**Background**
Owners of small gardens often have two or three separate lawns and don't want to install anything. They need a robotic lawn mower that one person carries to a lawn, starts and leaves to work. The maker assembles garden machines and expects to sell 8,000 a year.

**Goals**
- Mow lawns of up to 350 m². The path is unplanned, so one charge must pass over the whole area twice on average.
- Run for 3.5 hours on a charge and recharge within 4 hours.
- Stay on the grass and turn back at soil or paving, with nothing buried or laid round the lawn.
- Climb slopes of 45 % and turn on the spot.
- Offer at least three cutting heights between 30 and 45 mm, set by the owner at rest.

**Constraints**
- At most 460 mm long, 370 mm wide and 220 mm high, for a shed shelf or a car boot.
- At most 9 kg, carried by one person. A place to grip must take an upward pull of 120 N.
- Lives outdoors in rain and sun; protection IP44.
- Safety to EN 50636-2-107. The blade must stand still within 2 s of the mower being picked up. A 12 mm test finger pushed in level from any side must not reach the blade.
- Charges from the maker's existing charger, 29.3 V at 2.3 A. Its lead ends in two spring clips that grip round contacts 10 to 12 mm across.
- Factory cost under 300 euros.
- Tooling must pay for itself within three years. Assembly is by hand with screwdrivers; there is no line for welding or gluing housings.

## Design

**What the lawn and the slope ask for**

Two passes over 350 m² in 3.5 hours is 3.3 m² a minute. At 16 m/min that takes a cut 210 mm wide. I choose 240 mm, which sweeps 0.24 × 16 × 210 = 806 m² and leaves 13 % for turning.

At the 9 kg limit the mower weighs 88 N. A 45 % slope pulls back with 36 N, and rolling on grass, taken as a tenth of the load square to the slope, adds 8 N. On 160 mm wheels, 44 N × 0.08 m / 2 is 1.8 N m a side.

**The blade goes between the wheels**

A blade ahead of the wheels would cut closer to walls. But the wheels alone take 329 mm of length, and a 254 mm guard in front makes 583 mm, over the limit. So the blade turns in the middle, between left and right wheels. A 280 mm circle would push the width from 335 to 375 mm, also over.

The blade motor stands upright and drives the blade directly. Its top is 153 mm above the ground, so it fits under the hump of the shell without a belt or extra bearings.

**Four driven wheels, two gearmotors**

On the slope, four driven wheels need a grip of 0.45. Two driven wheels carrying 60 % of the weight need 0.75, and I count on only 0.6 from damp grass. All four must drive.

Four gearmotors would cost more, and the rear pair would take the battery's place: each is 89 mm long behind its mounting face, so a pair nearly meets in the middle of the tub. Instead, one 24 V brushed gearmotor a side drives the front axle, and a toothed belt on 24-tooth pulleys drives the rear. Each side gives 2.2 N m rated and 3.7 N m peak at 32 rpm.

There is no steering; one side runs against the other. With axles 169 mm apart and wheels 290 mm apart, scrubbing at a grip of 0.6 takes 88 × 0.6 × 0.0845 / 0.29 × 0.08 = 1.2 N m a side. Turning on the full slope therefore needs about 3.0 N m, within peak but not rated torque. If one rear wheel takes all 3.7 N m, the belt pulls 3.7 / 0.0191 = 194 N, still to be checked against its rating.

**Keeping wheel loads out of the gearbox**

Each stainless axle runs in two sealed 6000 bearings in a glass-filled nylon carrier, behind a lip seal. A rigid joint to the gearmotor would make it a third support in line with those two. An Oldham coupling inside the front pulley passes torque only and takes 0.6 mm of offset.

The wheels are moulded in glass-filled polypropylene round a sintered stainless insert. Peak torque presses the axle's flats with about 67 MPa, too much for the plastic. The insert's hexagon brings that down to about 17 MPa.

**Blade, height and guard**

The blade is a hardened 2 mm stainless star with a tip speed of 50 m/s. Its aluminium hub slides on the motor shaft, and a cone-point screw draws it into one of three notches, for 34, 37 or 40 mm.

At rated load the motor draws 4.2 A. It loses 4.2² × 0.31 = 5.5 W in its winding and 15.5 W in friction. It sits in a sealed housing, so a die-cast aluminium heat sink carries these 21 W to a flange in the blade's draught. I estimate 1.4 K/W, or 30 K.

The guard reaches down to 30 mm, 4 mm below the lowest blade plane. Its sides are closed; its ends are combs with gaps of 9.6 to 10.4 mm, so grass can enter. A rail 3 mm high joins the tips of each comb and stays 1 mm below the lowest blade plane.

**Finding the edge of the grass**

A buried wire is ruled out, and a camera adds a lens to keep clean and a faster processor to pay for. Six electrodes under the tub, three at each end, feel the grass as a change of capacitance. They sit on a 155 mm radius, 35 mm outside the blade circle. At 0.27 m/s that gives 0.13 s of warning, one reason not to drive faster.

**Stopping when it is picked up**

Either handle senses a touch, and an accelerometer senses a jolt or a tilt past 35 degrees. Each clears a latch that drops the blade relay and brakes the wheels. Wheel-drop switches would need movable, sealed axles, so there are none. The relay shorts the blade motor through 0.82 ohm: 22.6 V / 1.13 ohm is 20 A at first, so its contacts are rated 30 A, the resting one too.

The handles are chromed zinc bars. With 120 N in the middle of a 134 mm span, the 11.5 × 6 mm oval section sees about 99 MPa. The notch between the wheel arches leaves about 45 mm for fingers under the middle of the bar.

**A dry room under the shell**

The shell could itself be the sealed housing, but its edge rises and falls round the wheels, and a seal there would be hard to keep tight. I use a separate tub and lid with a flat foam seal and six screws, which suits hand assembly. Two chimneys of the lid seal round the key boards. The ASA shell sheds rain and carries the handles, keys and bumpers; six screws from below tie it straight to the tub.

**Energy and charging**

The charger's 29.3 V suits seven lithium-ion cells in series. Three in parallel give 25.2 V × 6.9 Ah = 174 Wh, so the mean draw must stay just under 50 W. The 1.1 kg battery lies 68 mm behind the middle and balances 0.86 kg of gearmotors 84.5 mm in front.

A charging socket would need a cap that owners leave open. Instead the clips grip knobs on the two rear hubs. The current runs through the axles to bronze wipers inside. Plastic carriers and rubber belts insulate these axles, and a diode keeps the hubs dead while mowing.

**How the pieces are made**

Three years means 24,000 sets, which I expect to pay for injection moulds for shell, tub, lid, wheels, carriers and guard. The guard's mould has a slide at each end, as the rails close the combs from below. The backs of the tines are flush with the rails, as flat backs would leave pockets that hold the core. Pulleys, couplings and inserts are sintered, as their flats and pockets then need no milling. Brackets, strap, wipers and blade are stamped. Axles and hub are turned. Motors, bearings, shaft seals, belts and battery are bought.

**Assembly, leads and service**

Sensors go into the tub first. On each side follow the rear axle, the gearmotor with pulley and belt, then the front axle pushed in from outside. Heat sink and blade motor enter from below, then the guard. Battery, main board and leads follow from above, then lid, wheels, shell, hub and blade.

The rear sensors' leads pass beside the battery, clear of the belts. Key leads have a loop in their chimneys, so the shell can be lifted and unplugged. Before touching the blade, the owner takes out the cap of a fuse holder under the tub, which cuts the battery off.

**Check against the brief**

- Size: met, 410 × 335 × 200 mm over bumpers and handles, against 460 × 370 × 220.
- Mass: met, 7.9 kg against 9.
- Area: to be tested; 806 m² swept against 700, before turns.
- Run time: to be tested; 174 Wh leaves no reserve at 50 W. A higher draw or an ageing pack needs cells above 2.3 Ah.
- Charging: to be tested; 6.9 / 2.3 = 3 h, plus the taper at the end.
- Charger clips: met, knobs 12 mm across with a 10.4 mm groove.
- Staying on grass: to be tested.
- Slope and turning: torque met, 1.8 N m against 2.2 rated, with turns on peak torque, 3.0 against 3.7; grip to be tested.
- Cutting heights: met, 34, 37 and 40 mm, between 30 and 45.
- 120 N lift: bar met, 99 MPa against a yield of about 220 for die-cast zinc; the shell and its six screws are to be tested.
- IP44 and EN 50636-2-107: to be tested.
- Sun: ASA and EPDM suit it; the polypropylene tub, wheels and guard, the TPE tyres and the PET key pads need UV-stabilised grades, not yet specified.
- Blade stop: to be tested; I estimate 1.4 s with a hot motor from the relay's drop, which leaves 0.6 s to sense the lift. A brake of 1.5 ohm would take 1.9 s, close to the limit. A burnt contact would let the blade run on, so the relay is rated 30 A for a first braking current of 20 A.
- Test finger: to be tested; the widest gap is 10.4 mm. With free tips, 10 N sideways on each of its two tines would bend both by over 1 mm and open that gap past 12 mm, so a rail joins the tips of each comb. Whether it flattens tall grass ahead of the blade has to be tried.
- Cost: not costed; parts and labour must be added up against 300 euros before moulds are ordered. Two brushed gearmotors, belts and the lack of a camera serve it.
- Tooling and labour: payback not costed, and needs mould quotes spread over 24,000 sets; the housing closes with screws alone. Bearings and blade pins need a hand press, which the maker has yet to confirm.

Some weak spots stay open. Collisions are felt only through motor current and a knock; if trials show missed bumps, the bumpers need switches. The electrodes hang 20 mm above the ground, so a low kerb meets them first; their stems must be worked out for that blow. At the top height setting, the key for the height screw clears the heat sink by only about half a millimetre; the sink needs a 1 mm groove there.

The brake and the combs both guard hands from the blade, so I release the mower only when both have passed their tests.

design.py (build123d, millimetres) builds the pieces and their assembly, and ends with product, the parts list, where each made piece names the folder of its shop programs. Its other words: bodies: what moves as one, the first standing still; joins: how the copies of a body hold; joints: a tree, each at 0 in the pose drawn; after: joints that move first; holds_by: the pair that keeps a setting, or hand, or load; stops: copies that meet at the end of a range; couples: gears, screws, belts and cables; rolls: how it runs on the floor; cables: drawn only; order: each copy with the way it comes from, and how far; show: about six seconds of the product at work; comes_out: pulls right out; along: threaded on before the wire is fixed; in_place: wound, tied or threaded where it sits; yearly: how many are made in a year; spec: the ratings, loads, sizes and flows of such a product; drives: what moves each axis. Part 1 of 2:

FILE: design.py
"""A four-wheel-drive robotic lawn mower. x runs across it, y along it; the drives lie at the -y end."""

import functools
import math

from build123d import *


# Running gear
axle_y, axle_z = 84.5, 80
wheel_x, wheel_r, wheel_width = 145, 80, 26
sides = (1, -1)
corners = [(sx, sy) for sy in (-1, 1) for sx in sides]  # right front, left front, right rear, left rear

# Shell: four arches, a barrel over each axle, and the hump from nose to nose
shell_wall = 3.2
arch_x, arch_y, arch_z, arch_r = 142, 82, 75, 108
arch_half, arch_rise, arch_notch_r = 23, 30, 6
arch_blend, hump_blend = 8, 9
barrel_widest_z = 70
barrel_rows = [  # x, reach along y, y of the crest, crest, valley between the barrels
    (0, 195, 70, 171, 136), (28, 192, 72, 169, 136), (54, 181, 76, 164, 135), (80, 169, 80, 161, 133),
    (104, 166, 82, 161, 132), (122, 171, 82, 165, 134), (136, 179, 82, 171, 138)]
hump_rows = [  # tilt of the section, y and z of its crown, half width, depth, fullness
    (8, 202, 29, 50, 40, 2.8), (14, 201, 50, 50, 40, 2.8), (20, 199, 73, 51, 40, 2.8), (32, 185, 116, 59, 44, 2.6), (44, 153, 148, 68, 52, 2.5),
    (56, 114, 170, 73, 62, 2.4), (68, 73, 180, 70, 72, 2.4), (79, 36, 184, 59, 80, 2.3), (90, 0, 185, 53, 84, 2.3)]
skin_foot = [(0, 35), (30, 35), (105, 66)]  # x, z
opening_y, opening_z, opening_r, tongue_r = 83, 76, 84, 33
land_z = 181  # flats on the arches, under the handles

# Bumpers
band_top = [(0, 68), (25, 69), (55, 77), (85, 89), (110, 99), (128, 100), (170, 99)]  # x, z
band_foot = [(0, 42), (25, 43), (55, 51), (85, 63), (110, 74), (128, 78), (170, 78)]
band_proud, band_lap, overall_width = 4, 13, 335
stud_places = [(20, 62), (100, 89), (149, 93)]  # x, z
stud_d, barb_d, barb_length = 5, 7.4, 5

# Handles
handle_top, handle_bow, handle_reach = 200, 260, 96
handle_width, handle_thick = 11.5, 6
foot_y, foot_d = 67, 10
spigot_d, foot_seat = 7.4, 4.2
wire_d, wire_way = 1.6, [(52, 157.5), (80, 154), (106, 154), (119, 157), (124.5, 161.5), (128, 168), (132, 172.5)]  # x, z of a handle's wire in its channel

# Key pads
pad_y, pad_z, pad_tilt = 72, 176.5, 10
pad_length, pad_width, pad_thick = 60, 34, 0.5
key_d, key_proud, key_wall = 19, 1.5, 1.5
key_board_z, key_screw_y, key_mat, key_mat_d, key_web_d = 161, 21, 1.5, 32, 24
key_bead, key_bead_d = 1, 29  # the sealing bead on a key's mat
key_board_size = (38, 52)
key_skirt_size, key_skirt_z, key_skirt_wall = (58, 60), 156.5, 1.8  # round each key board
key_seal_width, key_seal_thick, chimney_z = 7, 3, key_skirt_z - 2
board_thick, switch_height, key_play = 1.6, 5, 0.25

# Tub and lid
tub_half, tub_apex, tub_corner_y, tub_corner_r = 120, 170, 124, 16
tub_z, ear_z, rim_z, tub_wall = 52, 103, 106, 3.5
floor_z = tub_z + tub_wall
lid_wall, seal_z, deck_z, hood_z, dome_z, dome_r = 3.2, 108, 126, 134, 160, 32
seal_width, seal_thick = 4.5, 3
hood_y, hood_size, hood_nose, neck_size = -86, (150, 100), (72, 118), (88, 120)
blister_x, blister_size = 99, (31, 46)  # over each belt's roller
ear_places = [(sx * 126.5, y) for sx in sides for y in (-114, 0, 114)]
corner_screws = [(sx * 101, sy * 115) for sx, sy in corners]
middle_screws = [(sx * 86, 0) for sx in sides]
well_z = 111
vent_place, vent_hole = (-59, -91), 8
isolator_place, isolator_d, isolator_length = (30, 147), 12, 34
tower_z, boss_z, wiper_z = 101.5, 63, 60.5
pilot = {2.9: 2.3, 3.5: 2.8, 4.2: 3.3}  # holes for thread-forming screws
cord, groove_deep, groove_wide = 1.5, 1.15, 2  # O-rings and their grooves

# Axle units, along x
bearing_d, bearing_bore, bearing_width = 26, 10, 8  # 6000-2RS
lip_d, lip_bore, lip_width = 28, 12, 7  # DIN 3760
carrier_in, carrier_x, carrier_out, carrier_flange = 114, 127, 143, 4.5
carrier_d, carrier_nose_d, carrier_bolts, carrier_play = 32, 34, 50, 0.15
carrier_ring_d = carrier_d - 0.5  # stretched on the spigot
bearing_seat, lip_seat, lip_depth = bearing_d - 0.06, lip_d - 0.04, lip_width + 0.5
spacer_length = carrier_x - carrier_in - bearing_width
seat_x, hub_x, axle_end, axle_tail = 145, 156, 155.5, 104
seat_d, seat_flats, seat_play = 10, 8, 0.08  # for the wheel at one end, and the pulley at the other
pulley_x, pulley_face, pulley_flange, pulley_flange_d, pulley_hub_d = 102.5, 10.5, 1.5, 41, 22
pulley_in, pulley_screw_x, pocket_x = 96, 110.3, 103.5
belt_pitch, belt_width, belt_back, belt_tooth, pulley_teeth = 5, 9, 1.7, 2.1, 24  # HTD 460-5M-9
pulley_r = pulley_teeth * belt_pitch / math.tau - 0.57
contact_x, contact_d = 93.5, 6

# Wheel drives
motor_x, gearmotor_d, gearmotor_bolts, gearmotor_pilot = 91, 36, 28, 22
gearbox_length, can_length, encoder_length = 33, 50, 6
shaft_d, shaft_flats = 8, 6
dog_d, dog_flats, dog_in, dog_out = 19, 13, 93.4, 103  # Oldham coupling: the dog, a slider, and the pulley's pocket
slider_d, slider_flats, slider_x, slider_thick, slider_play, slider_travel = 28.2, 24, 96.2, 7, 0.1, 0.6
dog_screw_x, set_screw_d, set_screw_length = (dog_in + dog_out) / 2, 4, 6  # ISO 4026
bracket_thick, bracket_half, bracket_top, bracket_foot_x, bracket_screw = 2, 40, 118, 69, (75, 32)
bracket_peg_x, bracket_peg_d = 83, 3
roller_y, roller_d, roller_flange_d, roller_width, roller_slot = 34, 32, 36, 13, 11
roller_z, roller_slot_z = axle_z + 26.2, axle_z + 25.5  # from end to end of its slot it takes up a belt of 458.5 to 463.5
wiper_thick, wiper_width, wiper_top, wiper_foot_x, wiper_foot_width, wiper_screw = 0.3, 14, 85, 80, 28, (84, 10)
wiper_knee, wiper_lean = 4, 10

# Wheels
rim_r, tread_r, dish_r, disc_x, boss_r, wheel_hub_r = 72.5, 76, 60, 136.5, 22, 11
wheel_wall, wheel_ribs, tread_blocks, block_length = 4, 12, 20, 13
insert_flats, insert_flange_d, insert_flange, insert_proud = 15, 20.4, 1.6, 0.2
knob_d, knob_height = 12, 8

# Cutting unit
blade_d, blade_thick, blade_z, height_step = 240, 2, 37, 3
blade_tip, blade_root, blade_edge, blade_bevel, blade_lead = 22, 28, 50, 25, 10
hub_d, hub_height, hub_pilot, hub_bolts, lock_z = 40, 14, 16, 28, 5.5
blade_pin_d, blade_pin_length, blade_pin_hole = 3, 8, 3.3
blade_pin_r, blade_pin_angle = 17, 29  # off every mirror line of the screws, so the blade fits one way up
hub_z = blade_z + blade_thick
cutter_d, cutter_length, cutter_bolts, cutter_pilot = 52, 85, 38, 22
cutter_z, cutter_ring_d, cutter_end_z = 65, 45, blade_z - height_step
cutter_shaft_d, cutter_flat, notch_deep = 10, 7, 0.7
lock_d, lock_pitch, lock_length, lock_tip_d = 5, 0.8, 16, 1.25  # ISO 4027
sink_d, sink_thick, sink_hat_d, sink_wall = 130, 2.5, 57, 3
sink_screws = [(sx * 44, sy * 18) for sx, sy in corners]
sprue_y, sprue_relief = -55, 8  # the tub's sprue, and the hole in the heat sink that clears its stub

# Blade guard
guard_r, guard_wall, guard_foot_z = blade_d / 2 + 4, 3, cutter_end_z - 4
guard_rings, guard_half, skirt_half = (106, 139), 128.5, 65
tine_pitch, tine_count, tine_thick, tine_length, rail_high = 12, 18, 2.6, (19, 14), 3  # lengths before their backs are trimmed
guard_screw_r, guard_screw_angles = 112, (0, 75, 105, 180, 255, 285)

# Grass sensors
sensor_places = [(sx * 78, sy * 134, 90 + sx * 90) for sx, sy in corners] + [(0, sy * 155, -sy * 90) for sy in (-1, 1)]  # x, y, heading of the board
pod_d, pod_z, electrode_d, electrode_z, stem_d = 20, 26, 18, 20, 8
sensor_boss_z, jam_nut_high = 59, 2.7
sensor_board_z, sensor_board_size, sensor_peg = sensor_boss_z + jam_nut_high, (38, 18), 25
gland_d, gland_deep = 10.4, 2.1  # for an O-ring on the electrode's stem

# Battery and main board
battery_size, battery_y, battery_z = (132, 70, 58), 68, 58  # 21 cells 18650
strap_x, strap_y, strap_width, strap_thick, cushion_thick = 80, 57, 20, 2, 4
strap_z = battery_z + battery_size[2] + 0.7 * cushion_thick
main_board_size, main_board_y, main_board_holes = (140, 82), -83, (124, 68)
main_board_screws = [(sx * main_board_holes[0] / 2, main_board_y + sy * main_board_holes[1] / 2) for sx, sy in corners]
socket_rows = (main_board_y - 34, main_board_y + 34)  # along the board's front and rear edges
battery_socket, cutter_socket = (28, socket_rows[1]), (0, main_board_y + 28)
key_sockets, thermistor_socket = [(sx * 40, main_board_y + 21) for sx in sides], (10, main_board_y + 29.5)
drive_sockets = [(sx * 24, socket_rows[0]) for sx in sides]
charger_sockets = [(sx * 63, main_board_y + 18) for sx in sides]
sensor_sockets = [(sx * 48, socket_rows[sy > 0]) for sx, sy in corners] + [(0, socket_rows[0]), (-34, socket_rows[1])]
sensor_socket_x, key_socket = 19.5, (13, -10)  # on their own boards
strap_screws = [(sx * strap_x, strap_y) for sx in sides]
bracket_screws = [(sx * bracket_screw[0], -axle_y + sy * bracket_screw[1]) for sx, sy in corners]
bracket_pegs = [(math.copysign(bracket_peg_x, x), y) for x, y in bracket_screws]
wiper_screws = [(sx * wiper_screw[0], axle_y + sy * wiper_screw[1]) for sx, sy in corners]

UP = (Align.CENTER, Align.CENTER, Align.MIN)
DOWN = (Align.CENTER, Align.CENTER, Align.MAX)
CUT = Mode.SUBTRACT


def sin(angle):
    return math.sin(math.radians(angle))


def cos(angle):
    return math.cos(math.radians(angle))


def tan(angle):
    return math.tan(math.radians(angle))


def polar(r, angles):
    return [(r * cos(angle), r * sin(angle)) for angle in angles]


def flatted(d, flats, play=0.0, travel=0.0, corner=0.0):
    """A round with two flats, which face along y; with travel, the slot that it slides in."""
    with BuildSketch() as outline:
        Circle((d + play) / 2 + travel)
        Rectangle(2 * d, flats + play, mode=Mode.INTERSECT)
        if corner:
            fillet(outline.vertices().filter_by(lambda v: abs(v.Y) > flats / 4), corner)
    return outline.sketch


def pin(d, z0, z1, draft=0.0, mode=Mode.ADD):
    """A round boss or hole, d across at z0, that widens by its draft toward z1."""
    far = d + 2 * abs(z1 - z0) * tan(draft)
    with Locations(Location((0, 0, min(z0, z1)), (0, 0, 90))):
        if draft:
            Cone(*((d / 2, far / 2) if z0 < z1 else (far / 2, d / 2)), abs(z1 - z0), align=UP, mode=mode)
        else:
            Cylinder(d / 2, abs(z1 - z0), align=UP, mode=mode)


def profile(points, rounds=()):
    """A half section (r, z) to revolve about z; rounds: (r, z, radius) of corners to round."""
    with BuildSketch(Plane.XZ) as section:
        Polygon(*points, align=None)
        for r, z, radius in rounds:
            fillet(section.vertices().sort_by_distance((r, z, 0))[0], radius)
    return section.sketch


def turned(points, rounds=()):
    with BuildPart() as part:
        revolve(profile(points, rounds), Axis.Z)
    return part.part


def square_of(circle):
    """Four places on a bolt circle, at 45 degrees."""
    return [(sx * circle / 2 * cos(45), sy * circle / 2 * sin(45)) for sx, sy in corners]


# ---------------------------------------------------------------- the skin


def barrel_section(x, reach, crest_y, crest, valley, inset):
    """Both barrels and the valley between them, cut across at x."""
    long, high = reach - crest_y - inset, crest - barrel_widest_z - inset
    half = [(reach - inset + 2, 30), (reach - inset + 1, 52)]
    half += [(crest_y + long * cos(t), barrel_widest_z + high * sin(t)) for t in (5, 22, 39, 56, 73, 90)]
    half += [(crest_y * along, valley + (crest - valley) * rise - inset * slope) for along, rise, slope in ((0.75, 0.93, 1.03), (0.5, 0.7, 1.14), (0.28, 0.37, 1.25), (0.12, 0.1, 1.13))]
    points = [(x, -y, z) for y, z in half] + [(x, 0, valley - inset)] + [(x, y, z) for y, z in half[::-1]]
    steps = [22, 26, 27, 27, 27, 27, 27, 21, 22, 21, 15, 10]
    steps += steps[::-1]
    curve = Edge.make_spline(points, parameters=[sum(steps[:k]) for k in range(len(points))])
    return Wire([curve, Edge.make_line(points[-1], points[0])])


def hump_section(tilt, y, z, half, depth, fullness, inset):
    """The hump's crown, cut square to its back."""
    up = Vector(0, cos(tilt), sin(tilt))
    foot, points = Vector(0, y, z) - up * depth, []
    for t in range(-84, 85, 14):
        r = (abs(sin(t)) ** fullness + cos(t) ** fullness) ** (-1 / fullness)
        points.append(foot + Vector((half - inset) * r * sin(t), 0, 0) + up * ((depth - inset) * r * cos(t)))
    return Wire([Edge.make_spline(points, parameters=list(range(len(points)))), Edge.make_line(points[-1], points[0])])


def arches(inset):
    """The two arches of the right side, with the notch between them."""
    r, dip, start = arch_r - arch_rise, arch_rise + arch_notch_r, 195
    meet = math.degrees(math.acos(arch_y / (r + dip)))
    out = Vector(0, cos(start), sin(start))
    with BuildPart() as pair:
        with BuildLine(Plane.YZ.offset(arch_x)) as path:
            CenterArc((-arch_y, arch_z), r, start, meet - start)
            CenterArc((0, arch_z + (r + dip) * sin(meet)), dip, 180 + meet, 180 - 2 * meet)
            CenterArc((arch_y, arch_z), r, 180 - meet, meet - start)
        with BuildSketch(Plane(Vector(arch_x, -arch_y, arch_z) + out * r, x_dir=(1, 0, 0), z_dir=Vector(1, 0, 0).cross(out))):
            with BuildLine():
                crown = EllipticalCenterArc((0, 0), arch_half - inset, arch_rise - inset, start_angle=0, arc_size=180)
                Polyline(crown @ 1, (inset - arch_half, -r / 2), (arch_half - inset, -r / 2), crown @ 0)
            make_face()
        sweep(path=Wire(path.line.edges()))
    return pair.part


def below(edge, drop=0, smooth=True):
    """All that lies under an edge (x, z) that runs across the mower."""
    points = [(-x, z - drop) for x, z in edge[:0:-1]] + [(x, z - drop) for x, z in edge]
    with BuildPart() as block:
        with BuildSketch(Plane.XZ):
            with BuildLine():
                if smooth:
                    Spline(*points, tangents=((1, 0), (1, 0)))
                else:
                    Polyline(*points)
                Polyline(points[-1], (250, points[-1][1]), (250, -50), (-250, -50), (-250, points[0][1]), points[0])
            make_face()
        extrude(amount=300, both=True)
    return block.part


@functools.cache
def skin(inset):
    """The body as one solid, inset under the shell's outer face, with its creases blended."""
    barrels = [(-x, *row) for x, *row in barrel_rows[:0:-1]] + barrel_rows
    hump = hump_rows + [(180 - tilt, -y, *row) for tilt, y, *row in hump_rows[-2::-1]]  # the rear nose is like the front
    pair = arches(inset)
    with BuildPart() as body:
        add(Solid.make_loft([barrel_section(*row, inset) for row in barrels]))
        add([Solid.make_loft([hump_section(*row, inset) for row in hump]), pair, pair.rotate(Axis.Z, 180)])
        add(below(skin_foot, smooth=False), mode=CUT)
        for x0, x1, radius in ((110, 130, arch_blend), (30, 75, hump_blend)):
            creases = [e for e in body.edges().filter_by(GeomType.BSPLINE) if x0 < abs((e @ 0.5).X) < x1 and (e @ 0.5).Z > axle_z]
            fillet(creases, radius + inset)
    return body.part


def wheel_openings():
    with BuildPart() as openings:
        with BuildSketch(Plane.YZ.offset(arch_x - 14)) as opening:
            with Locations((-opening_y, opening_z), (opening_y, opening_z)):
                Circle(opening_r)
            fillet(opening.vertices().filter_by(lambda v: abs(v.X) < 1).sort_by(Axis.Y)[-1], tongue_r)
        extrude(amount=100)
        mirror(about=Plane.YZ)
    return openings.part


def shell_edge():
    """What is cut from the skin: all under its lower edge, and the four wheel openings."""
    return below(band_top, band_lap) + wheel_openings()


def pad_plane(lift=0.0):
    return Plane((0, 0, pad_z), x_dir=(1, 0, 0), z_dir=(0, sin(pad_tilt), cos(pad_tilt))).offset(lift)


def pad_recess(grow):
    """The oval that a key pad lies in; grown by a wall, the well under it."""
    with BuildPart() as recess:
        for z, more in ((pad_z - 15, 0.2), (pad_z + 15, 1.2)):
            with BuildSketch(Plane.XY.offset(z)):
                Ellipse(pad_width / 2 + grow + more, pad_length / 2 + grow + more)
        loft()
        split(bisect_by=pad_plane(-grow), keep=Keep.TOP)
    return recess.part


pad_places = [Location((0, sy * pad_y, 0), (0, 0, 90 - sy * 90)) for sy in (-1, 1)]
foot_places = [(sx * arch_x, sy * foot_y) for sx, sy in corners]


def shell_dents():
    """Recesses, flats and holes in the shell's outside."""
    with BuildPart() as dents:
        with Locations(*pad_places):
            add(pad_recess(0))
            pin(key_d + 0.8, pad_z - 8, pad_z + 5, 1)
        with Locations(*[(sx * arch_x, 0, land_z) for sx in sides]):
            Box(2 * arch_half, 2 * arch_r + 20, 10, align=UP)
        with Locations(*foot_places):
            pin(spigot_d + 0.3, land_z - foot_seat - 1, land_z + 1, 1)
    return dents.part


def key_plan(grow, z=0):
    """The middle line of the skirt round a key board."""
    with BuildSketch(Plane.XY.offset(z)) as plan:
        RectangleRounded(*[size + 2 * grow for size in key_skirt_size], 9 + grow)
    return plan.sketch


def key_skirt():
    """Presses on the seal of the lid's chimney; the handle's wire leaves by a notch."""
    with BuildPart() as skirt:
        extrude(key_plan(key_skirt_wall / 2, key_skirt_z), amount=30, taper=-0.6)
        extrude(key_plan(-key_skirt_wall / 2, key_skirt_z), amount=30, taper=0.6, mode=CUT)
        with Locations((key_skirt_size[0] / 2, key_socket[1], key_skirt_z)):
            Box(6, wire_d + 0.1, wire_d + 0.2, align=UP, mode=CUT)
    return skirt.part


def wire_channel():
    """Two ribs that grip a handle's wire all the way past the tyre."""
    with BuildPart() as channel:
        for way in sides:
            for x, z in wire_way:
                with BuildSketch(Plane.YZ.offset(x)):
                    Polygon(*[(foot_y + way * (wire_d / 2 + y), z + up) for y, up in ((0.08, -2.5), (1.6, -2.5), (1.75, 8), (-0.03, 8))][::way], align=None)
            loft(ruled=True)
    return channel.part


def shell_fittings():
    """Wells, collars, skirts, channels and screw bosses under the skin."""
    board_top, skirt, channel = key_board_z + board_thick, key_skirt(), wire_channel()
    with BuildPart() as collar:
        for z, d in ((board_top + 0.8 * (key_mat + key_bead), key_mat_d - 1), (pad_z + 3, key_mat_d - 0.4)):
            with BuildSketch(Plane.XY.offset(z)):
                Ellipse(d / 2, d / 2 + 0.1)
        loft()
        with Locations((0, key_screw_y), (0, -key_screw_y)):
            pin(6, board_top, pad_z + 5, 1)
        for z, d in ((board_top, key_web_d + 2.6), (pad_z + 3, key_web_d + 2)):
            with BuildSketch(Plane.XY.offset(z)):
                Ellipse(d / 2, d / 2 + 0.1)
        loft(mode=CUT)
        add(pad_recess(shell_wall - 0.5))
        for y in (key_screw_y, -key_screw_y):
            with Locations((0, y)):
                pin(pilot[2.9], board_top, pad_z - y * tan(pad_tilt) - 1.8, -0.5, mode=CUT)
    with BuildPart() as fittings:
        with Locations(*pad_places):
            add([collar.part, skirt])
        add([channel, channel.rotate(Axis.Z, 180)])
        with Locations(*[(sx * arch_x, 0, land_z - shell_wall) for sx in sides]):
            Box(2 * arch_half, 2 * arch_r + 20, 10, align=UP)
        with Locations(*foot_places):
            pin(14, land_z - foot_seat, land_z, 2)
        for places, z, depth in ((corner_screws, deck_z, 23), (middle_screws, well_z, 17)):
            with Locations(*places):
                pin(8.4, z, z + depth + 15, 0.7)
                pin(pilot[4.2], z, z + depth, -0.5, mode=CUT)
    return fittings.part


@functools.cache
def shell_outside():
    return skin(0) - shell_edge() - shell_dents()


@functools.cache
def shell_room():
    return skin(shell_wall) - shell_fittings()


@functools.cache
def skin_y(inset, x, z):
    """Where the skin's front lies at x, z."""
    return skin(inset).find_intersection_points(Axis((x, -300, z), (0, 1, 0)))[0][0].Y


def make_shell():
    outside, room = shell_outside(), shell_room()
    with BuildPart() as shell:
        add(outside)
        add(room, mode=CUT)
        with Locations(*[Location((sx * x, sy * skin_y(shell_wall, x, z), z), (-90 * sy, 0, 0)) for x, z in stud_places for sx, sy in corners]):
            pin(stud_d, -3 * shell_wall, shell_wall, mode=CUT)  # for the bumpers' studs
    return shell.part


def band():
    """The slice of the front end that a bumper covers."""
    with BuildPart() as strip:
        add(below(band_top))
        add([below(band_foot), wheel_openings()], mode=CUT)
        with Locations((0, -200, 0)):
            Box(overall_width, 120, 400, mode=Mode.INTERSECT)
    return strip.part


def bumper_studs():
    """Barbed studs that are pulled through the shell."""
    with BuildPart() as studs:
        for x, z in stud_places:
            root = (skin_y(0, x, z) + skin_y(-band_proud, x, z)) / 2
            neck = max(skin_y(shell_wall, x + way * stud_d / 2, z) for way in sides) + 0.3
            with Locations(*[Location((sx * x, 0, z), (-90, 0, 0)) for sx in sides]):
                pin(stud_d, root, neck)
                pin(barb_d, neck, neck + barb_length, -20)
    return studs.part


def make_bumper():
    outer, seat, inner, strip, studs = skin(-band_proud), skin(0) - below(band_top, band_lap), skin(shell_wall), band(), bumper_studs()
    with BuildPart() as bumper:
        add(outer)
        add(strip, mode=Mode.INTERSECT)
        add(seat, mode=CUT)
        add(inner, mode=CUT)
        add(studs)
    return bumper.part


handle_centre = handle_top - handle_thick / 2 - handle_bow - land_z


def make_handle():
    """z = 0 is the face that stands on the arches."""
    with BuildPart() as handle:
        with BuildSketch(Plane.XZ):
            with BuildLine():
                for start in (0, 180):
                    EllipticalCenterArc((0, handle_centre + handle_bow), handle_width / 2, handle_thick / 2, start_angle=start, arc_size=180)
            make_face()
        revolve(axis=Axis((0, 0, handle_centre), (1, 0, 0)), revolution_arc=30)
        mirror(about=Plane.XZ)
        with BuildSketch():
            SlotOverall(2 * handle_reach, handle_width + 3, rotation=90)
        extrude(amount=30, taper=3, mode=Mode.INTERSECT)
        with Locations((0, foot_y), (0, -foot_y)):
            pin(foot_d - 0.6, 0, 7, 2)
            pin(spigot_d, 0, 0.3 - foot_seat, -2)
            pin(4, -foot_seat, 7, mode=CUT)  # M4
    return handle.part


def make_key_pad():
    with BuildPart() as pad:
        with BuildSketch():
            Ellipse(pad_width / 2, pad_length / 2)
            Circle(key_d / 2 + 0.8, mode=CUT)
        extrude(amount=pad_thick)
    return pad.part


def key_room():
    """The hollow under a key, round its plunger."""
    inner, high = key_d / 2 - key_wall, pad_z - key_board_z
    with BuildPart() as room:
        revolve(profile([(0, -1), (key_web_d / 2, -1), (key_web_d / 2, key_mat), (key_d / 2 - 0.3, 4), (inner, 4), (inner, high + 5), (3, high + 5), (2.5, switch_height + key_play), (0, switch_height + key_play)]), Axis.Z)
        split(bisect_by=Plane((0, 0, high - board_thick - 0.5), z_dir=pad_plane().z_dir), keep=Keep.BOTTOM)
    return room.part


def make_key():
    """A silicone key on a thin web; a soft bead on its mat seals against the shell's collar. z = 0 lies on the key board."""
    high = pad_z - key_board_z - board_thick + pad_thick + key_proud
    with BuildPart() as key:
        revolve(profile([(0, 0), (key_web_d / 2 + 0.9, 0), (key_web_d / 2 + 0.9, key_mat), (key_d / 2, 4.7), (key_d / 2, high + 5), (0, high + 5)]), Axis.Z)
        split(bisect_by=Plane((0, 0, high), z_dir=pad_plane().z_dir), keep=Keep.BOTTOM)
        fillet(key.faces().sort_by(Axis.Z)[-1].edges(), 1.2)
        with BuildSketch():
            Circle(key_mat_d / 2)
            SlotOverall(2 * key_screw_y + 10, 10, rotation=90)
            with Locations((0, key_screw_y), (0, -key_screw_y)):
                Circle(3.2, mode=CUT)
        extrude(amount=key_mat)
        with BuildSketch(Plane.XZ):
            with Locations((key_bead_d / 2, key_mat)):
                SlotOverall(2 * key_bead, key_bead, rotation=90)
        revolve(axis=Axis.Z)
        add(key_room(), mode=CUT)
    return key.part


# ---------------------------------------------------------------- tub and lid


def tub_plan(grow, z=0):
    """Straight sides between two arcs."""
    sag = tub_apex - tub_corner_y
    r = (tub_half**2 + sag**2) / (2 * sag)
    with BuildSketch(Plane.XY.offset(z)) as plan:
        Rectangle(2 * (tub_half + grow), 4 * r)
        for sy in sides:
            with Locations((0, sy * (tub_apex - r))):
                Circle(r + grow, mode=Mode.INTERSECT)
        fillet(plan.vertices(), tub_corner_r + grow)
    return plan.sketch


def dish(grow, z0, z1, lean, edge=0):
    """The tub's plan from z0 to z1, narrowing by lean, with its far edge rounded."""
    with BuildPart() as solid:
        extrude(tub_plan(grow, z0), amount=z1 - z0, dir=(0, 0, 1), taper=lean)
        if edge:
            fillet(solid.faces().sort_by(Axis.Z)[0 if z1 < z0 else -1].edges(), edge)
    return solid.part


def tub_room():
    return dish(-tub_wall, rim_z, floor_z, 1, 1.5)


def rib_plan(lines, thick=2):
    with BuildSketch(Plane.XY.offset(floor_z - 0.5)) as plan:
        for a, b in lines:
            run = Vector(*b) - Vector(*a)
            with Locations((Vector(*a) + Vector(*b)) / 2):
                Rectangle(run.length + thick, thick, rotation=math.degrees(math.atan2(run.Y, run.X)))
    return plan.sketch


def boss(d, top):
    """Stands on the tub's floor, with draft and a rounded root."""
    root, r = 1.2, d / 2 + (top - floor_z) * tan(1)
    foot = [(r, floor_z), (r + root + 0.2, floor_z), (r + root + 0.2, floor_z - 1), (0, floor_z - 1)]
    add(turned([(0, top), (d / 2, top), *foot], [(r, floor_z, root)]))


def ring_groove(bore):
    """For an O-ring between two faces."""
    r = bore / 2
    return turned([(r, 0), (r + groove_wide, 0), (r + groove_wide, groove_deep), (r, groove_deep)])


def on_axle(x, sx, y=0, z=axle_z, flip=False):
    """A place on a cross axis; y points up, and z outward, or inward if flipped."""
    way = -sx if flip else sx
    return Location(Plane((sx * x, y, z), x_dir=(0, way, 0), z_dir=(way, 0, 0)))


sensor_spots = [Location((x, y, 0), (0, 0, heading)) for x, y, heading in sensor_places]
towers = ((main_board_screws, 2.9), (strap_screws, 3.5))
tunnels = ((corner_screws, deck_z - lid_wall), (middle_screws, well_z - lid_wall))
guard_screws = polar(guard_screw_r, guard_screw_angles)
under_screws = ((sink_screws, 66), (guard_screws, 62))  # with the tops of their bosses


def make_tub():
    outside, tongue, room = dish(0, ear_z, tub_z, 1, 4), dish(0, ear_z, rim_z, 0), tub_room()
    seats = [on_axle(carrier_x, sx, sy * axle_y, flip=True) for sx, sy in corners]
    cradle_x, cradle_y = battery_size[0] / 2 + 1.3, battery_size[1] / 2 + 1.3
    with BuildPart() as tub:
        add([outside, tongue])
        with Locations(*seats):  # collars and bosses for the bearing carriers
            pin(carrier_d + 8, 0, 9, 1)
            with Locations(*square_of(carrier_bolts)):
                pin(7, 0, 9, 1)
        with BuildSketch(Plane.XY.offset(ear_z)):  # ears for the lid's screws
            with Locations(*ear_places):
                Circle(3.7)
            with Locations(*[(math.copysign(tub_half + 1, x), y) for x, y in ear_places]):
                Rectangle(8, 2.6)
        extrude(amount=-12, taper=1)
        add(room, mode=CUT)

        # Ribs: a grid on the floor, corners for the battery, buttresses at the side walls
        grid = [((-70, y), (70, y)) for y in (-100, -70, 46, 86)] + [((x, -100), (x, 112)) for x in (-44, 44)]
        grid += [((-tub_half + 2, y), (tub_half - 2, y)) for y in (-18, 18)] + [((0, -122), (0, 122))]
        grid += [((x, y), (x + a * cos(h) - b * sin(h), y + a * sin(h) + b * cos(h))) for x, y, h in sensor_places for a, b in ((0, 14), (0, -14), (-11, 0))]
        extrude(rib_plan(grid), amount=battery_z - floor_z + 0.5, taper=1)
        cradle = [((sx * cradle_x, battery_y + sy * cradle_y), end) for sx, sy in corners for end in ((sx * (cradle_x - 14), battery_y + sy * cradle_y), (sx * cradle_x, battery_y + sy * (cradle_y - 14)))]
        extrude(rib_plan(cradle), amount=13, taper=1)
        extrude(rib_plan([((sx * (tub_half - 8), y), (sx * (tub_half - 3.5), y)) for sx in sides for y in (-52, -18, 18, 52)], 2.4), amount=44, taper=0.6)

        # Beams round the blade motor, a wall between it and the battery, and rests for the brackets' feet and the gearmotors' tails
        beams = [((-motor_x, y), (motor_x, y)) for y in (-18, 18)] + [((x, -60), (x, 18)) for x in (-44, 44)]
        saddles = [((sx * 25, -100), (sx * 25, -70)) for sx in sides]
        extrude(rib_plan(beams + saddles, 2.4), amount=15, taper=0.6)
        extrude(rib_plan([((-34, sink_hat_d / 2 + 2.2), (34, sink_hat_d / 2 + 2.2))], 2.4), amount=48, taper=0.6)
        extrude(rib_plan([((x, y), (math.copysign(motor_x - 4, x), y)) for x, y in bracket_screws], 2.4), amount=boss_z - floor_z + 0.5, taper=1)
        with Locations((0, -axle_y, axle_z)):
            Cylinder(gearmotor_d / 2 + 0.1, 60, rotation=(0, 90, 0), mode=CUT)

        # Openings for the heat sink and the isolator, each with an O-ring in its mouth, and blind bosses for the sink and the guard
        boss(sink_hat_d + 5.4, cutter_z - 1)
        pin(sink_hat_d + 0.2, floor_z, floor_z + 16, 0.6, mode=CUT)
        for place, d in (((0, 0), sink_hat_d), (isolator_place, isolator_d)):
            with Locations(place):
                pin(d + 0.2, tub_z, floor_z, mode=CUT)
                pin(d + 2 * groove_wide, tub_z, tub_z + groove_deep, mode=CUT)
        for places, top in under_screws:
            with Locations(*places):
                boss(7.4, top)
                pin(pilot[3.5] + 0.1, tub_z, top - 2, -0.5, mode=CUT)

        for places, top in tunnels:  # for the shell's screws, each with an O-ring at its top
            with Locations(*places):
                boss(13, top)
                pin(9, top - 4, tub_z, 1, mode=CUT)
                pin(4.6, top - 4, top, mode=CUT)
                pin(9.4, top - groove_deep, top, mode=CUT)
        for places, d in towers:  # cored from below
            with Locations(*places):
                boss(11, tower_z - 10)
                pin(2 * d + 0.4, tower_z, tower_z - 10, 1)
                pin(6.2, tower_z - 12.5, tub_z, 1, mode=CUT)
                pin(pilot[d], tower_z - 9, tower_z, mode=CUT)
        for places, d, top, depth in ((bracket_screws, 3.5, boss_z, 8.5), (wiper_screws, 2.9, wiper_z, 6.8)):
            with Locations(*places):
                boss(2 * d + 0.4, top)
                pin(pilot[d], top - depth, top, mode=CUT)
        with Locations(*bracket_pegs):
            boss(5, boss_z)
            pin(bracket_peg_d, boss_z, boss_z + bracket_thick)
            pin(bracket_peg_d, boss_z + bracket_thick, boss_z + bracket_thick + 1, -25)
        with Locations(*sensor_spots):
            boss(13, sensor_boss_z)
            pin(stem_d + 0.2, sensor_boss_z - 1.7, tub_z, 1, mode=CUT)
            pin(5.5, tub_z, sensor_boss_z, mode=CUT)
            pin(gland_d, tub_z, tub_z + gland_deep, mode=CUT)
            with Locations((sensor_peg, 0)):
                boss(4, sensor_board_z)
                pin(2.3, sensor_board_z, sensor_board_z + 2.5)
        with Locations(*ear_places):
            pin(pilot[3.5], ear_z - 10, ear_z, mode=CUT)
        with Locations(*seats):
            pin(carrier_d + carrier_play, 0, 12, -0.5, mode=CUT)
            pin(carrier_d + 2 * groove_wide, 0, groove_deep, mode=CUT)
            with Locations(*square_of(carrier_bolts)):
                pin(pilot[3.5], 0, 9.2, mode=CUT)
    return tub.part


def lid_domes(inset):
    """The hood over the main board and its leads, the blisters over the rollers, a chimney up to each key board, and the dome over the blade motor."""
    foot = deck_z - lid_wall - 1
    with BuildPart() as domes:
        for y, (width, length) in ((hood_y, hood_size), (hood_y, hood_nose), (0, neck_size)):
            with BuildSketch(Plane.XY.offset(foot)):
                with Locations((0, y)):
                    RectangleRounded(width - 2 * inset, length - 2 * inset, 10 - inset)
            extrude(amount=hood_z - foot - inset, taper=3)
        with BuildSketch(Plane.XY.offset(seal_z + 2)):
            with Locations(*[(sx * blister_x, roller_y - axle_y) for sx in sides]):
                RectangleRounded(*[size + 2 - 2 * inset for size in blister_size], 6 - inset)
        extrude(amount=hood_z - seal_z - 2 - inset, taper=2)
        chimney = extrude(key_plan(key_seal_width / 2 + 1.3 - inset, foot), amount=chimney_z - foot - inset, taper=2, mode=Mode.PRIVATE)
        with Locations(*pad_places):
            add(chimney)
        r = dome_r - inset
        revolve(profile([(0, deck_z - 5), (r + 1, deck_z - 5), (r, dome_z - inset), (0, dome_z - inset)], [(r, dome_z - inset, 7 - inset)]), Axis.Z)
    return domes.part


channel_out = (seal_width - tub_wall) / 2
channel_in = channel_out - seal_width


def lid_room():
    """All that the lid is hollow by, its sealing channel too."""
    top, lip = deck_z - lid_wall, channel_in - 2
    parts = [dish(lip, ear_z - 1, seal_z + 1.5, 1), dish(lip - 0.4, seal_z + 1.5, top, 18, 1.5), lid_domes(lid_wall)]
    channel = dish(channel_out, ear_z - 1, seal_z, 1) - dish(channel_in, ear_z - 1, seal_z, -1)
    with BuildPart() as room:
        add([*parts, channel])
        with Locations(*middle_screws):
            pin(17, well_z - lid_wall, deck_z, 2, mode=CUT)
    return room.part


def make_lid():
    rim, deck, domes, room = dish(channel_out + 2.1, ear_z, seal_z + lid_wall, 1, 2.2), dish(channel_in + 0.3, seal_z + lid_wall, deck_z, 18, 4), lid_domes(0), lid_room()
    with BuildPart() as lid:
        add([rim, deck, domes])
        with Locations(*ear_places):
            pin(8.4, ear_z, seal_z + lid_wall, -1)
            pin(3.9, ear_z, seal_z + lid_wall, 1, mode=CUT)
        add(room, mode=CUT)
        with Locations(*middle_screws):
            pin(12, well_z, deck_z, 2, mode=CUT)
        for places, top in tunnels:
            with Locations(*places):
                pin(4.6, top, top + lid_wall, mode=CUT)
        lip = extrude(key_plan(0.03 - key_seal_width / 2, chimney_z), amount=key_skirt_z - chimney_z - 0.3, mode=Mode.PRIVATE)
        mouth = extrude(key_plan(-key_seal_width / 2 - 1.6, key_skirt_z), amount=chimney_z - lid_wall - key_skirt_z, taper=-1, mode=Mode.PRIVATE)
        with Locations(*pad_places):  # the lip carries the chimney's seal
            add(lip)
            add(mouth, mode=CUT)
        with Locations(vent_place):
            pin(vent_hole, hood_z - lid_wall, hood_z, mode=CUT)
    return lid.part


def make_lid_seal():
    outer, inner = tub_plan(channel_out), tub_plan(channel_in)
    with BuildPart() as seal:
        extrude(outer - inner, amount=seal_thick)
    return seal.part


def make_key_seal():
    outer, inner = key_plan(key_seal_width / 2), key_plan(-key_seal_width / 2)
    with BuildPart() as seal:
        extrude(outer - inner, amount=key_seal_thick)
    return seal.part


# ---------------------------------------------------------------- wheels and axles; z along the axle, outward


def insert_plan():
    with BuildSketch() as hexagon:
        RegularPolygon(insert_flats / 2, 6, major_radius=False)
        fillet(hexagon.vertices(), 1.5)
    return hexagon.sketch


def insert_body():
    """The outside of a wheel's insert; z = 0 bears on the axle's shoulder."""
    with BuildPart() as body:
        extrude(insert_plan(), amount=hub_x - seat_x)
        pin(insert_flange_d, 0, insert_flange)
    return body.part


def make_wheel_insert():
    """Takes the torque and the hub screw's clamp; it is longer than the axle's seat."""
    with BuildPart() as insert:
        add(insert_body())
        extrude(flatted(seat_d, seat_flats), amount=hub_x - seat_x, mode=CUT)
        chamfer(insert.faces().sort_by(Axis.Z)[0].inner_wires()[0].edges(), 0.3)
    return insert.part


def make_wheel():
    """Moulded round its insert. z = 0 is the middle of the tread."""
    edge, w = wheel_width / 2 - 0.5, wheel_wall
    disc, seat, end = disc_x - wheel_x, seat_x - wheel_x, hub_x - insert_proud - wheel_x
    section = [
        (lip_bore / 2 - 2, seat), (boss_r - w, seat), (boss_r - w + 1, disc), (dish_r - 1.5, disc), (dish_r + w - 0.5, edge - w), (rim_r - w - 0.2, edge - w),
        (rim_r - w + 0.3, -edge), (rim_r - 0.3, -edge), (rim_r, -1.5), (rim_r + 1, -1), (rim_r + 1, 0), (rim_r + 1, 1), (rim_r, 1.5), (rim_r - 0.3, edge),
        (dish_r, edge), (dish_r - 4, disc + w), (boss_r + 0.6, disc + w), (boss_r, seat + w), (wheel_hub_r + 0.3, seat + w), (wheel_hub_r, end), (lip_bore / 2 - 2, end)]
    with BuildPart() as wheel:
        revolve(profile(section, [(dish_r, edge, 3), (dish_r - 4, disc + w, 2), (boss_r, seat + w, 3), (boss_r + 0.6, disc + w, 1.5), (wheel_hub_r + 0.3, seat + w, 1.5),
                                  (boss_r - w, seat, 1), (dish_r - 1.5, disc, 3), (dish_r + w - 0.5, edge - w, 1), (rim_r - w - 0.2, edge - w, 1)]), Axis.Z)
        with BuildSketch(Plane.XY.offset(edge - w + 0.5)):  # ribs behind the rim
            with PolarLocations((dish_r + rim_r - w) / 2 + 0.5, wheel_ribs):
                Rectangle(rim_r - dish_r, 2)
        ribs = extrude(amount=disc - edge + w - 0.5, taper=0.6, mode=Mode.PRIVATE)
        add(ribs & revolve(profile([(dish_r - 2.5, disc), (rim_r - 1, disc), (rim_r - 1, edge - 1), (dish_r + 2, edge - 1)]), Axis.Z, mode=Mode.PRIVATE))
        with Locations((0, 0, seat)):
            add(insert_body(), mode=CUT)
    return wheel.part


def make_tyre():
    """Moulded over the rim: two rows of blocks, staggered."""
    half, edge = wheel_width / 2, wheel_width / 2 - 0.5
    with BuildPart() as tyre:
        for way, start in ((1, 0), (-1, 180 / tread_blocks)):
            with BuildSketch():
                with PolarLocations(wheel_r - 2, tread_blocks, start):
                    Trapezoid(block_length + 2, 7, 75, rotation=-90)
            extrude(amount=way * half, taper=1)
        revolve(profile([(0, -half), (wheel_r - 0.3, -half), (wheel_r, 0), (wheel_r - 0.3, half), (0, half)]), Axis.Z, mode=Mode.INTERSECT)
        revolve(profile([(0, -half), (tread_r - 0.3, -half), (tread_r, 0), (tread_r - 0.3, half), (0, half)]), Axis.Z)
        rim = [(rim_r - 0.3, half), (rim_r - 0.3, edge), (rim_r, 1.5), (rim_r + 1, 1)]
        revolve(profile([(0, half), *rim, *[(r, -z) for r, z in rim[::-1]], (0, -half)]), Axis.Z, mode=CUT)
    return tyre.part


collar_x = carrier_x + bearing_width
journal_press, axle_thread, axle_lead = 0.006, 14, 1.3  # k5
axle_flats, flats_x = seat_flats - seat_play, carrier_in + 0.5


def axle_outline(charging):
    """(r, x) from the wheel's end inward. The ends are chamfered past their flats."""
    seat, journal, big = (seat_d - seat_play) / 2, (bearing_bore + journal_press) / 2, lip_bore / 2
    tip = [(contact_d / 2, axle_tail), (contact_d / 2, contact_x + 1.4), (0.6, contact_x)] if charging else []
    return [(seat - axle_lead, axle_end), (seat, axle_end - axle_lead), (seat, seat_x), (big - 0.2, seat_x), (big, seat_x - 0.5), (big, collar_x), (journal, collar_x),
            (journal, flats_x + 0.2), (seat, flats_x), (seat, axle_tail + axle_lead), (seat - axle_lead, axle_tail), *tip]


def axle(charging):
    """z = 0 is the wheel's end."""
    outline = [(r, x - axle_end) for r, x in axle_outline(charging)]
    with BuildPart() as shaft:
        revolve(profile([(0, 0), *outline, (0, outline[-1][1])]), Axis.Z)
        for x, align in ((seat_x, UP), (flats_x, DOWN)):
            with Locations(*[(0, sy * (axle_flats / 2 + 2), x - axle_end) for sy in sides]):
                Box(lip_bore, 4, 20, align=align, mode=CUT)
        pin(6, 0, -axle_thread, mode=CUT)  # M6
        pin(5, 0, -axle_thread - 3, mode=CUT)
    return shaft.part


def make_drive_axle():
    return axle(False)


def make_charging_axle():
    return axle(True)


def make_carrier():
    """z = 0 is the face that bears on the tub."""
    start, end, seat, lip = carrier_in - carrier_x, carrier_out - carrier_x, bearing_seat / 2, lip_seat / 2
    nose = carrier_nose_d / 2
    section = [
        (seat + 0.5, start), (carrier_d / 2 - 0.5, start), (carrier_d / 2 - 0.15, start + 0.6), (carrier_d / 2, 0), (nose + 1.2, 0), (nose + 1.2, carrier_flange), (nose + 0.2, carrier_flange), (nose, end),
        (lip + 0.5, end), (lip, end - 0.5), (lip, end - lip_depth), (seat + 0.3, end - lip_depth), (seat, end - lip_depth - 0.5), (seat, 0),
        (seat - 1.4, 0), (seat - 1.5, start + bearing_width), (seat, start + bearing_width), (seat, start + 0.5)]
    with BuildPart() as carrier:
        with BuildSketch():
            RectangleRounded(carrier_bolts * cos(45) + 9, carrier_bolts * cos(45) + 9, 4.5)
            Circle(carrier_d / 2, mode=CUT)
            with Locations(*square_of(carrier_bolts)):
                Circle(2, mode=CUT)
        extrude(amount=carrier_flange)
        revolve(profile(section, [(nose + 0.2, carrier_flange, 0.8)]), Axis.Z)
    return carrier.part


def dog_bore():
    return flatted(shaft_d, shaft_flats, 0.06)


def make_dog():
    """The coupling's driver, locked on the gearmotor's two flats; its shoulders keep the slider in. z = 0 faces the motor."""
    with BuildPart() as dog:
        pin(dog_d, 0, slider_x - 0.2 - dog_in)
        extrude(flatted(dog_d, dog_flats).rotate(Axis.Z, 90), amount=dog_out - dog_in)
        extrude(dog_bore(), amount=dog_out - dog_in, mode=CUT)
        chamfer(dog.faces().sort_by(Axis.Z)[0].inner_wires()[0].edges(), 0.3)
        with Locations(Location((0, 0, dog_screw_x - dog_in), (-90, 0, 0))):
            pin(set_screw_d, 0, dog_d / 2, mode=CUT)  # M4
    return dog.part


def slider_outlines():
    return flatted(slider_d, slider_flats, corner=1), flatted(dog_d, dog_flats, slider_play, slider_travel, 0.5).rotate(Axis.Z, 90)


def make_slider():
    """Slides one way on the dog and the other way in the pulley, so only torque reaches the gearmotor."""
    outside, window = slider_outlines()
    with BuildPart() as slider:
        extrude(outside - window, amount=slider_thick)
        chamfer(slider.faces().sort_by(Axis.Z)[0].inner_wires()[0].edges(), 0.3)
    return slider.part


def pulley_pocket():
    return flatted(slider_d, slider_flats, slider_play, slider_travel)


def pulley_outline():
    with BuildSketch() as teeth:
        Circle(pulley_r)
        with PolarLocations(pulley_r - 0.55, pulley_teeth):
            Circle(1.6, mode=CUT)
        fillet(teeth.vertices(), 0.4)
    return teeth.sketch


def make_pulley():
    """HTD 5M, locked on the axle's two flats; its nose bears on the inner bearing's inner ring. z = 0 is the flange's inboard face."""
    length = carrier_in - pulley_in
    with BuildPart() as pulley:
        extrude(pulley_outline(), amount=pulley_flange + pulley_face)
        pin(pulley_flange_d, 0, pulley_flange)
        pin(pulley_hub_d, 0, length - 0.5)
        pin(bearing_bore + 4.4, length, length - 0.5, 12)
        extrude(pulley_pocket(), amount=pocket_x - pulley_in, mode=CUT)
        extrude(flatted(seat_d, seat_flats), amount=length, mode=CUT)
        chamfer([edge for k in (0, -1) for edge in pulley.faces().sort_by(Axis.Z)[k].inner_wires()[0].edges()], 0.3)
        with Locations(Location((0, 0, pulley_screw_x - pulley_in), (-90, 0, 0))):
            pin(set_screw_d, 0, pulley_hub_d / 2, mode=CUT)  # M4
    return pulley.part


knob_outline = [(0, -12), (2.4, -12), (3, -11.4), (3, 0), (knob_d / 2, 0), (knob_d / 2, knob_height - 3), (knob_d / 2 - 0.8, knob_height - 1.2), (knob_d / 2 - 2.5, knob_height), (0, knob_height)]
knob_socket, knob_groove = (4, 3), (10.4, 2, 4)  # across flats, depth; diameter, from, to


def make_charging_knob():
    """An M6 screw whose head takes the charger's clip."""
    d, z0, z1 = knob_groove
    with BuildPart() as knob:
        revolve(profile(knob_outline), Axis.Z)
        revolve(profile([(d / 2, z0), (knob_d, z0), (knob_d, z1), (d / 2, z1)]), Axis.Z, mode=CUT)
        with BuildSketch(Plane.XY.offset(knob_height)):
            RegularPolygon(knob_socket[0] / 2, 6, major_radius=False)
        extrude(amount=-knob_socket[1], mode=CUT)
    return knob.part


# ---------------------------------------------------------------- sheet metal


def strip(points, thick, radius):
    """A bent strip's section: its middle line runs through the points."""
    with BuildSketch(Plane.XZ) as section:
        with BuildLine():
            FilletPolyline(*points, radius=radius + thick / 2)
        trace(line_width=thick)
    return section.sketch


bracket_notch, bracket_relief, bracket_hole, peg_hole, roller_hole = 21, 4, 4.5, bracket_peg_d + 0.2, 6.2


def make_bracket():
    """Carries a gearmotor and the belt's roller. The origin lies under the axle, on the motor's face."""
    t, foot, axis, top = bracket_thick, bracket_foot_x - motor_x, axle_z - boss_z, bracket_top - boss_z
    with BuildPart() as bracket:
        extrude(strip([(foot, t / 2), (t / 2, t / 2), (t / 2, top)], t, t), amount=bracket_half, both=True)
        with Locations((t + 1, 0, 3 * t)):
            Box(2 * motor_x, 2 * bracket_notch, 4 * t, align=(Align.MAX, Align.CENTER, Align.MAX), mode=CUT)
        with Locations((t / 2, 0, t / 2)):
            Box(t, 2 * (bracket_notch - bracket_relief), 3 * t, align=UP)
        with BuildSketch(Plane.YZ):
            with Locations((0, axis)):
                Circle(gearmotor_pilot / 2 + 0.05)
                with PolarLocations(gearmotor_bolts / 2 - 2, 4, 45):
                    SlotCenterToCenter(4, 3.4)
            with Locations(*[(sy * roller_y, roller_slot_z - boss_z) for sy in sides]):
                SlotCenterToCenter(roller_slot, roller_hole, rotation=90)
        extrude(amount=t, mode=CUT)
        with Locations(*[(bracket_screw[0] - motor_x, sy * bracket_screw[1]) for sy in sides]):
            pin(bracket_hole, 0, t, mode=CUT)
            with Locations((bracket_peg_x - bracket_screw[0], 0)):
                pin(peg_hole, 0, t, mode=CUT)
    return bracket.part


wiper_heel, wiper_radius, solder_d = (wiper_knee - wiper_thick / 2) * tan(wiper_lean) - wiper_thick / 2, 1, 1.6


def make_wiper():
    """A leaf that its knee presses on the point of a charging axle; the lead is soldered into its foot. The origin lies under that point."""
    t, toe = wiper_thick, wiper_foot_x - contact_x
    with BuildPart() as wiper:
        extrude(strip([(toe, t / 2), (wiper_heel, t / 2), (-t / 2, wiper_knee), (-t / 2, wiper_top - wiper_z)], t, wiper_radius), amount=wiper_width / 2, both=True)
        with Locations((wiper_screw[0] - contact_x, 0)):
            Box(2 * (wiper_screw[0] - wiper_foot_x), wiper_foot_width, t, align=UP)
            pin(solder_d, 0, t, mode=CUT)
            with Locations(*[(0, sy * wiper_screw[1]) for sy in sides]):
                pin(3.2, 0, t, mode=CUT)
    return wiper.part


strap_half = battery_size[0] / 2 + 3


def make_strap():
    """Holds the battery down. z = 0 lies on the tub's towers."""
    t, high = strap_thick, strap_z - tower_z
    half = [(strap_x + 7, t / 2), (strap_half + t / 2, t / 2), (strap_half + t / 2, high + t / 2)]
    with BuildPart() as strap:
        extrude(strip([*half, *[(-x, z) for x, z in half[::-1]]], t, t), amount=strap_width / 2, both=True)
        with Locations((strap_x, 0), (-strap_x, 0)):
            pin(4.2, 0, t, mode=CUT)
    return strap.part


def make_cushion():
    with BuildPart() as cushion:
        Box(battery_size[0] - 12, strap_width, cushion_thick, align=UP)
    return cushion.part


# ---------------------------------------------------------------- cutting unit


blade_point = (math.sqrt(blade_d**2 / 4 - blade_lead**2), blade_lead)


def blade_outline():
    """(x, y, corner radius) of the four arms, anticlockwise; each leads with a straight edge."""
    x, y = blade_point
    arm = [(x - 14, y - blade_tip, 6), (x, y, 0), (x - blade_edge, y, 0), (x - blade_edge - 4, y - 5, 3), (x - blade_edge - 12, y - 5, 3), (x - blade_edge - 18, y + 6, 4), (blade_root, blade_root, 16)]
    return [(x * cos(a) - y * sin(a), x * sin(a) + y * cos(a), r) for a in range(0, 360, 90) for x, y, r in arm]


def make_blade():
    outline = blade_outline()
    with BuildPart() as blade:
        with BuildSketch() as star:
            Polygon(*[(x, y) for x, y, _ in outline], align=None)
            for x, y, r in outline:
                if r:
                    fillet(star.vertices().sort_by_distance((x, y, 0))[0], r)
            Circle(hub_pilot / 2 + 0.05, mode=CUT)
            with PolarLocations(hub_bolts / 2, 4):
                Circle(2.75, mode=CUT)
            with PolarLocations(blade_pin_r, 2, blade_pin_angle):
                Circle(blade_pin_hole / 2, mode=CUT)
        extrude(amount=blade_thick)
        with BuildSketch(Plane.YZ.offset(blade_point[0] - blade_edge - 7)):
            Polygon((blade_lead, 0), (blade_lead, 2 * blade_thick), (blade_lead - 2 * blade_thick / tan(blade_bevel), 2 * blade_thick), align=None)
        bevel = extrude(amount=blade_edge + 10, mode=Mode.PRIVATE)
        with PolarLocations(0, 4):
            add(bevel, mode=CUT)
    return blade.part


blade_pins = polar(blade_pin_r, (45 + blade_pin_angle, 225 + blade_pin_angle))


def make_hub():
    """Slides on the motor's shaft; z = 0 is the blade's seat."""
    r, bore, nose = hub_d / 2, shaft_d / 2, hub_pilot / 2 - 0.03
    section = [(bore + 0.4, -blade_thick), (nose - 0.4, -blade_thick), (nose, 0.4 - blade_thick), (nose, 0), (r - 0.5, 0), (r, 0.5), (r, hub_height - 0.5), (r - 0.5, hub_height),
               (bore + 0.4, hub_height), (bore, hub_height - 0.4), (bore, 0.4 - blade_thick)]
    with BuildPart() as hub:
        revolve(profile(section), Axis.Z)
        with Locations(*square_of(hub_bolts)):
            pin(5, 0, hub_height, mode=CUT)  # M5
        with Locations(Location((0, 0, lock_z), (0, 90, 0))):
            pin(lock_d, 0, r, mode=CUT)  # M5, for the height lock
        with Locations(*blade_pins):
            pin(blade_pin_d, 0, hub_height, mode=CUT)
    return hub.part

def make_heat_sink():
    """Carries the blade motor, and spreads its heat under the tub, in the blade's draught."""
    r, under, ceiling = sink_hat_d / 2, tub_z - sink_thick, cutter_z - sink_wall
    inside = r - sink_wall - 0.5
    section = [(0, ceiling), (inside, ceiling), (inside + 0.7, under), (sink_d / 2 - 0.1, under), (sink_d / 2, tub_z), (r, tub_z), (r - 0.5, cutter_z), (0, cutter_z)]
    with BuildPart() as sink:
        revolve(profile(section, [(inside, ceiling, 1.5), (inside + 0.7, under, 3), (r, tub_z, 0.6), (r - 0.5, cutter_z, 1.5)]), Axis.Z)
        split(bisect_by=Plane.YZ.offset(sink_d / 2 - 0.5), keep=Keep.BOTTOM)  # a flat where the gate is trimmed
        pin(cutter_pilot + 0.2, cutter_z, ceiling, 3, mode=CUT)
        with Locations((0, 0, cutter_z - groove_deep)):
            add(ring_groove(cutter_ring_d), mode=CUT)
        with Locations(*square_of(cutter_bolts)):
            pin(4.4, cutter_z, ceiling, 3, mode=CUT)
        with Locations(*sink_screws):
            pin(3.9, tub_z, under, 3, mode=CUT)
        with Locations((0, sprue_y), (0, -sprue_y)):  # two, so that it fits either way round
            pin(sprue_relief, tub_z, under, 3, mode=CUT)
    return sink.part


def make_guard():
    """A ring under the tub: a skirt down past the blade at each side, and at each end a comb that lets grass in and keeps fingers out, its tips joined by a rail."""
    under, (inner, outer) = tub_z - guard_wall, guard_rings
    with BuildPart() as guard:
        revolve(profile([(guard_r - 1, under), (guard_r + guard_wall + 0.2, under), (guard_r + guard_wall - 0.3, guard_foot_z), (guard_r - 1, guard_foot_z)]), Axis.Z)
        with BuildSketch(Plane.XY.offset(under)):
            with Locations((0, skirt_half + outer / 2), (0, -skirt_half - outer / 2)):
                Rectangle(2 * outer, outer)
        extrude(amount=guard_foot_z + rail_high - under, taper=-1, mode=CUT)  # leaves a rail at each end
        with BuildSketch(Plane.XY.offset(under)):
            Circle(outer)
            Rectangle(2 * guard_half, 2 * outer + 2, mode=Mode.INTERSECT)
            Circle(inner, mode=CUT)
            with Locations(*guard_screws):
                Circle(1.95, mode=CUT)
        extrude(amount=guard_wall)
        for z, thick, length in ((under, tine_thick, tine_length[0]), (guard_foot_z, tine_thick - 0.5, tine_length[1])):
            with BuildSketch(Plane.XY.offset(z)):
                with Locations((0, -5)):
                    Trapezoid(thick, length, 89, align=(Align.CENTER, Align.MIN))  # with draft for the mould's slide
        tine = loft(mode=Mode.PRIVATE)
        across = [(k - (tine_count - 1) / 2) * tine_pitch for k in range(tine_count)]
        with Locations(*[Location((x, sy * math.sqrt(guard_r**2 - (abs(x) - tine_thick / 2) ** 2), 0), (0, 0, 90 - 90 * sy)) for x in across for sy in sides]):
            add(tine)
        # One cone trims skirt, rails and the backs of the tines, so the mould's core draws straight down
        revolve(profile([(0, under), (guard_r, under), (guard_r + 0.4, guard_foot_z), (0, guard_foot_z)]), Axis.Z, mode=CUT)
    return guard.part


# ---------------------------------------------------------------- grass sensors and boards


def make_pod():
    """A cup, open downward, between the tub and an electrode's head."""
    high, r = tub_z - pod_z, pod_d / 2
    with BuildPart() as pod:
        revolve(profile([(r - 2, 0), (r, 0), (r - 0.3, high), (stem_d / 2 + 0.1, high), (stem_d / 2 + 0.1, high - 2), (r - 2.3, high - 2)], [(r - 2.3, high - 2, 1)]), Axis.Z)
    return pod.part


electrode_tail, electrode_socket = sensor_board_z + 8 - pod_z, (4, 3.5)  # across flats, depth
electrode_crown, electrode_rim = (0, electrode_z - pod_z), (electrode_d / 2, 0)
electrode_stem = [(stem_d / 2, 0), (stem_d / 2, tub_z + 2.6 - pod_z), (2.5, tub_z + 5.4 - pod_z), (2.5, electrode_tail - 0.5), (2, electrode_tail), (0, electrode_tail)]


def make_electrode():
    """A mushroom stud with an M5 tail, and a socket to hold it by; z = 0 is the back of its head."""
    with BuildPart() as electrode:
        with BuildSketch(Plane.XZ):
            with BuildLine():
                TangentArc(electrode_crown, electrode_rim, tangent=(1, 0))
                Polyline(electrode_rim, *electrode_stem, electrode_crown)
            make_face()
        revolve(axis=Axis.Z)
        with BuildSketch(Plane.XY.offset(electrode_crown[1])):
            RegularPolygon(electrode_socket[0] / 2, 6, major_radius=False)
        extrude(amount=electrode_socket[1], mode=CUT)
    return electrode.part


def bare_board(size, holes, centre=(0, 0)):
    with BuildPart() as board:
        with BuildSketch():
            with Locations(centre):
                RectangleRounded(*size, 3)
            for x, y, d in holes:
                with Locations((x, y)):
                    Circle(d / 2, mode=CUT)
        extrude(amount=board_thick)
    return board.part


main_board_bores = [(x, y - main_board_y, 3.2) for x, y in main_board_screws]
key_board_bores = [(0, sy * key_screw_y, 3.2) for sy in sides]
sensor_board_bores, sensor_board_centre = [(0, 0, 5.3), (sensor_peg, 0, 2.5)], (sensor_board_size[0] / 2 - 8, 0)


def make_main_board():
    return bare_board(main_board_size, main_board_bores)


def make_key_board():
    return bare_board(key_board_size, key_board_bores)


def make_sensor_board():
    return bare_board(sensor_board_size, sensor_board_bores, sensor_board_centre)


# ---------------------------------------------------------------- bought parts


def make_ring(bore, outside, width):
    return turned([(bore / 2, 0), (outside / 2, 0), (outside / 2, width), (bore / 2, width)])


def make_pan_screw(d, length, head_d, head_high, pointed=False):
    tip = [(0.1 * d, -length), (d / 2, 0.8 * d - length)] if pointed else [(0.39 * d, -length), (d / 2, 0.12 * d - length)]
    with BuildPart() as screw:
        revolve(profile([(0, -length), *tip, (d / 2, 0), (head_d / 2, 0), (head_d / 2, head_high), (0, head_high)], [(head_d / 2, head_high, 0.55 * head_high)]), Axis.Z)
        with Locations((0, 0, head_high)):
            for turn in (0, 90):
                Box(head_d / 2, d / 5, head_high / 2, rotation=(0, 0, turn), align=DOWN, mode=CUT)
    return screw.part


def make_button_screw(d, length, head_d, head_high, key):
    with BuildPart() as screw:
        with BuildSketch(Plane.XZ):
            with BuildLine():
                Polyline((0.4 * d, head_high), (0, head_high), (0, -length), (0.4 * d, -length), (d / 2, 0.6 - length), (d / 2, 0), (head_d / 2, 0), (head_d / 2, 0.4))
                RadiusArc((head_d / 2, 0.4), (0.4 * d, head_high), -d)
            make_face()
        revolve(axis=Axis.Z)
        with BuildSketch(Plane.XY.offset(head_high)):
            RegularPolygon(key / 2, 6, major_radius=False)
        extrude(amount=-0.6 * head_high, mode=CUT)
    return screw.part


def make_captive_screw():
    """M4 x 10 with its lock washer and wide washer rolled on; z = 0 is the face of the washer."""
    with BuildPart() as screw:
        with Locations((0, 0, 1.5)):
            add(make_pan_screw(4, 10, 8, 3.1))
        pin(12, 0, 1)
        pin(8, 1, 1.5)
    return screw.part


def make_nut(d, flats, high, flange=None):
    """flange: diameter and thickness of its flange or captive washer."""
    with BuildPart() as nut:
        with BuildSketch():
            RegularPolygon(flats / 2, 6, major_radius=False)
        extrude(amount=high)
        if flange:
            pin(flange[0], 0, flange[1])
        pin(d, 0, high, mode=CUT)
    return nut.part


def make_o_ring(bore):
    with BuildPart() as ring:
        Torus((bore + cord) / 2, cord / 2)
    return ring.part


def make_lip_seal():
    r, lip = lip_d / 2, lip_bore / 2
    return turned([(r, 0), (r, lip_width), (lip + 0.6, lip_width), (lip + 0.6, 3), (lip, 2), (lip + 0.6, 1), (lip + 2.5, 1), (lip + 2.5, lip_width - 1.5), (r - 1.5, lip_width - 1.5), (r - 1.5, 0)])
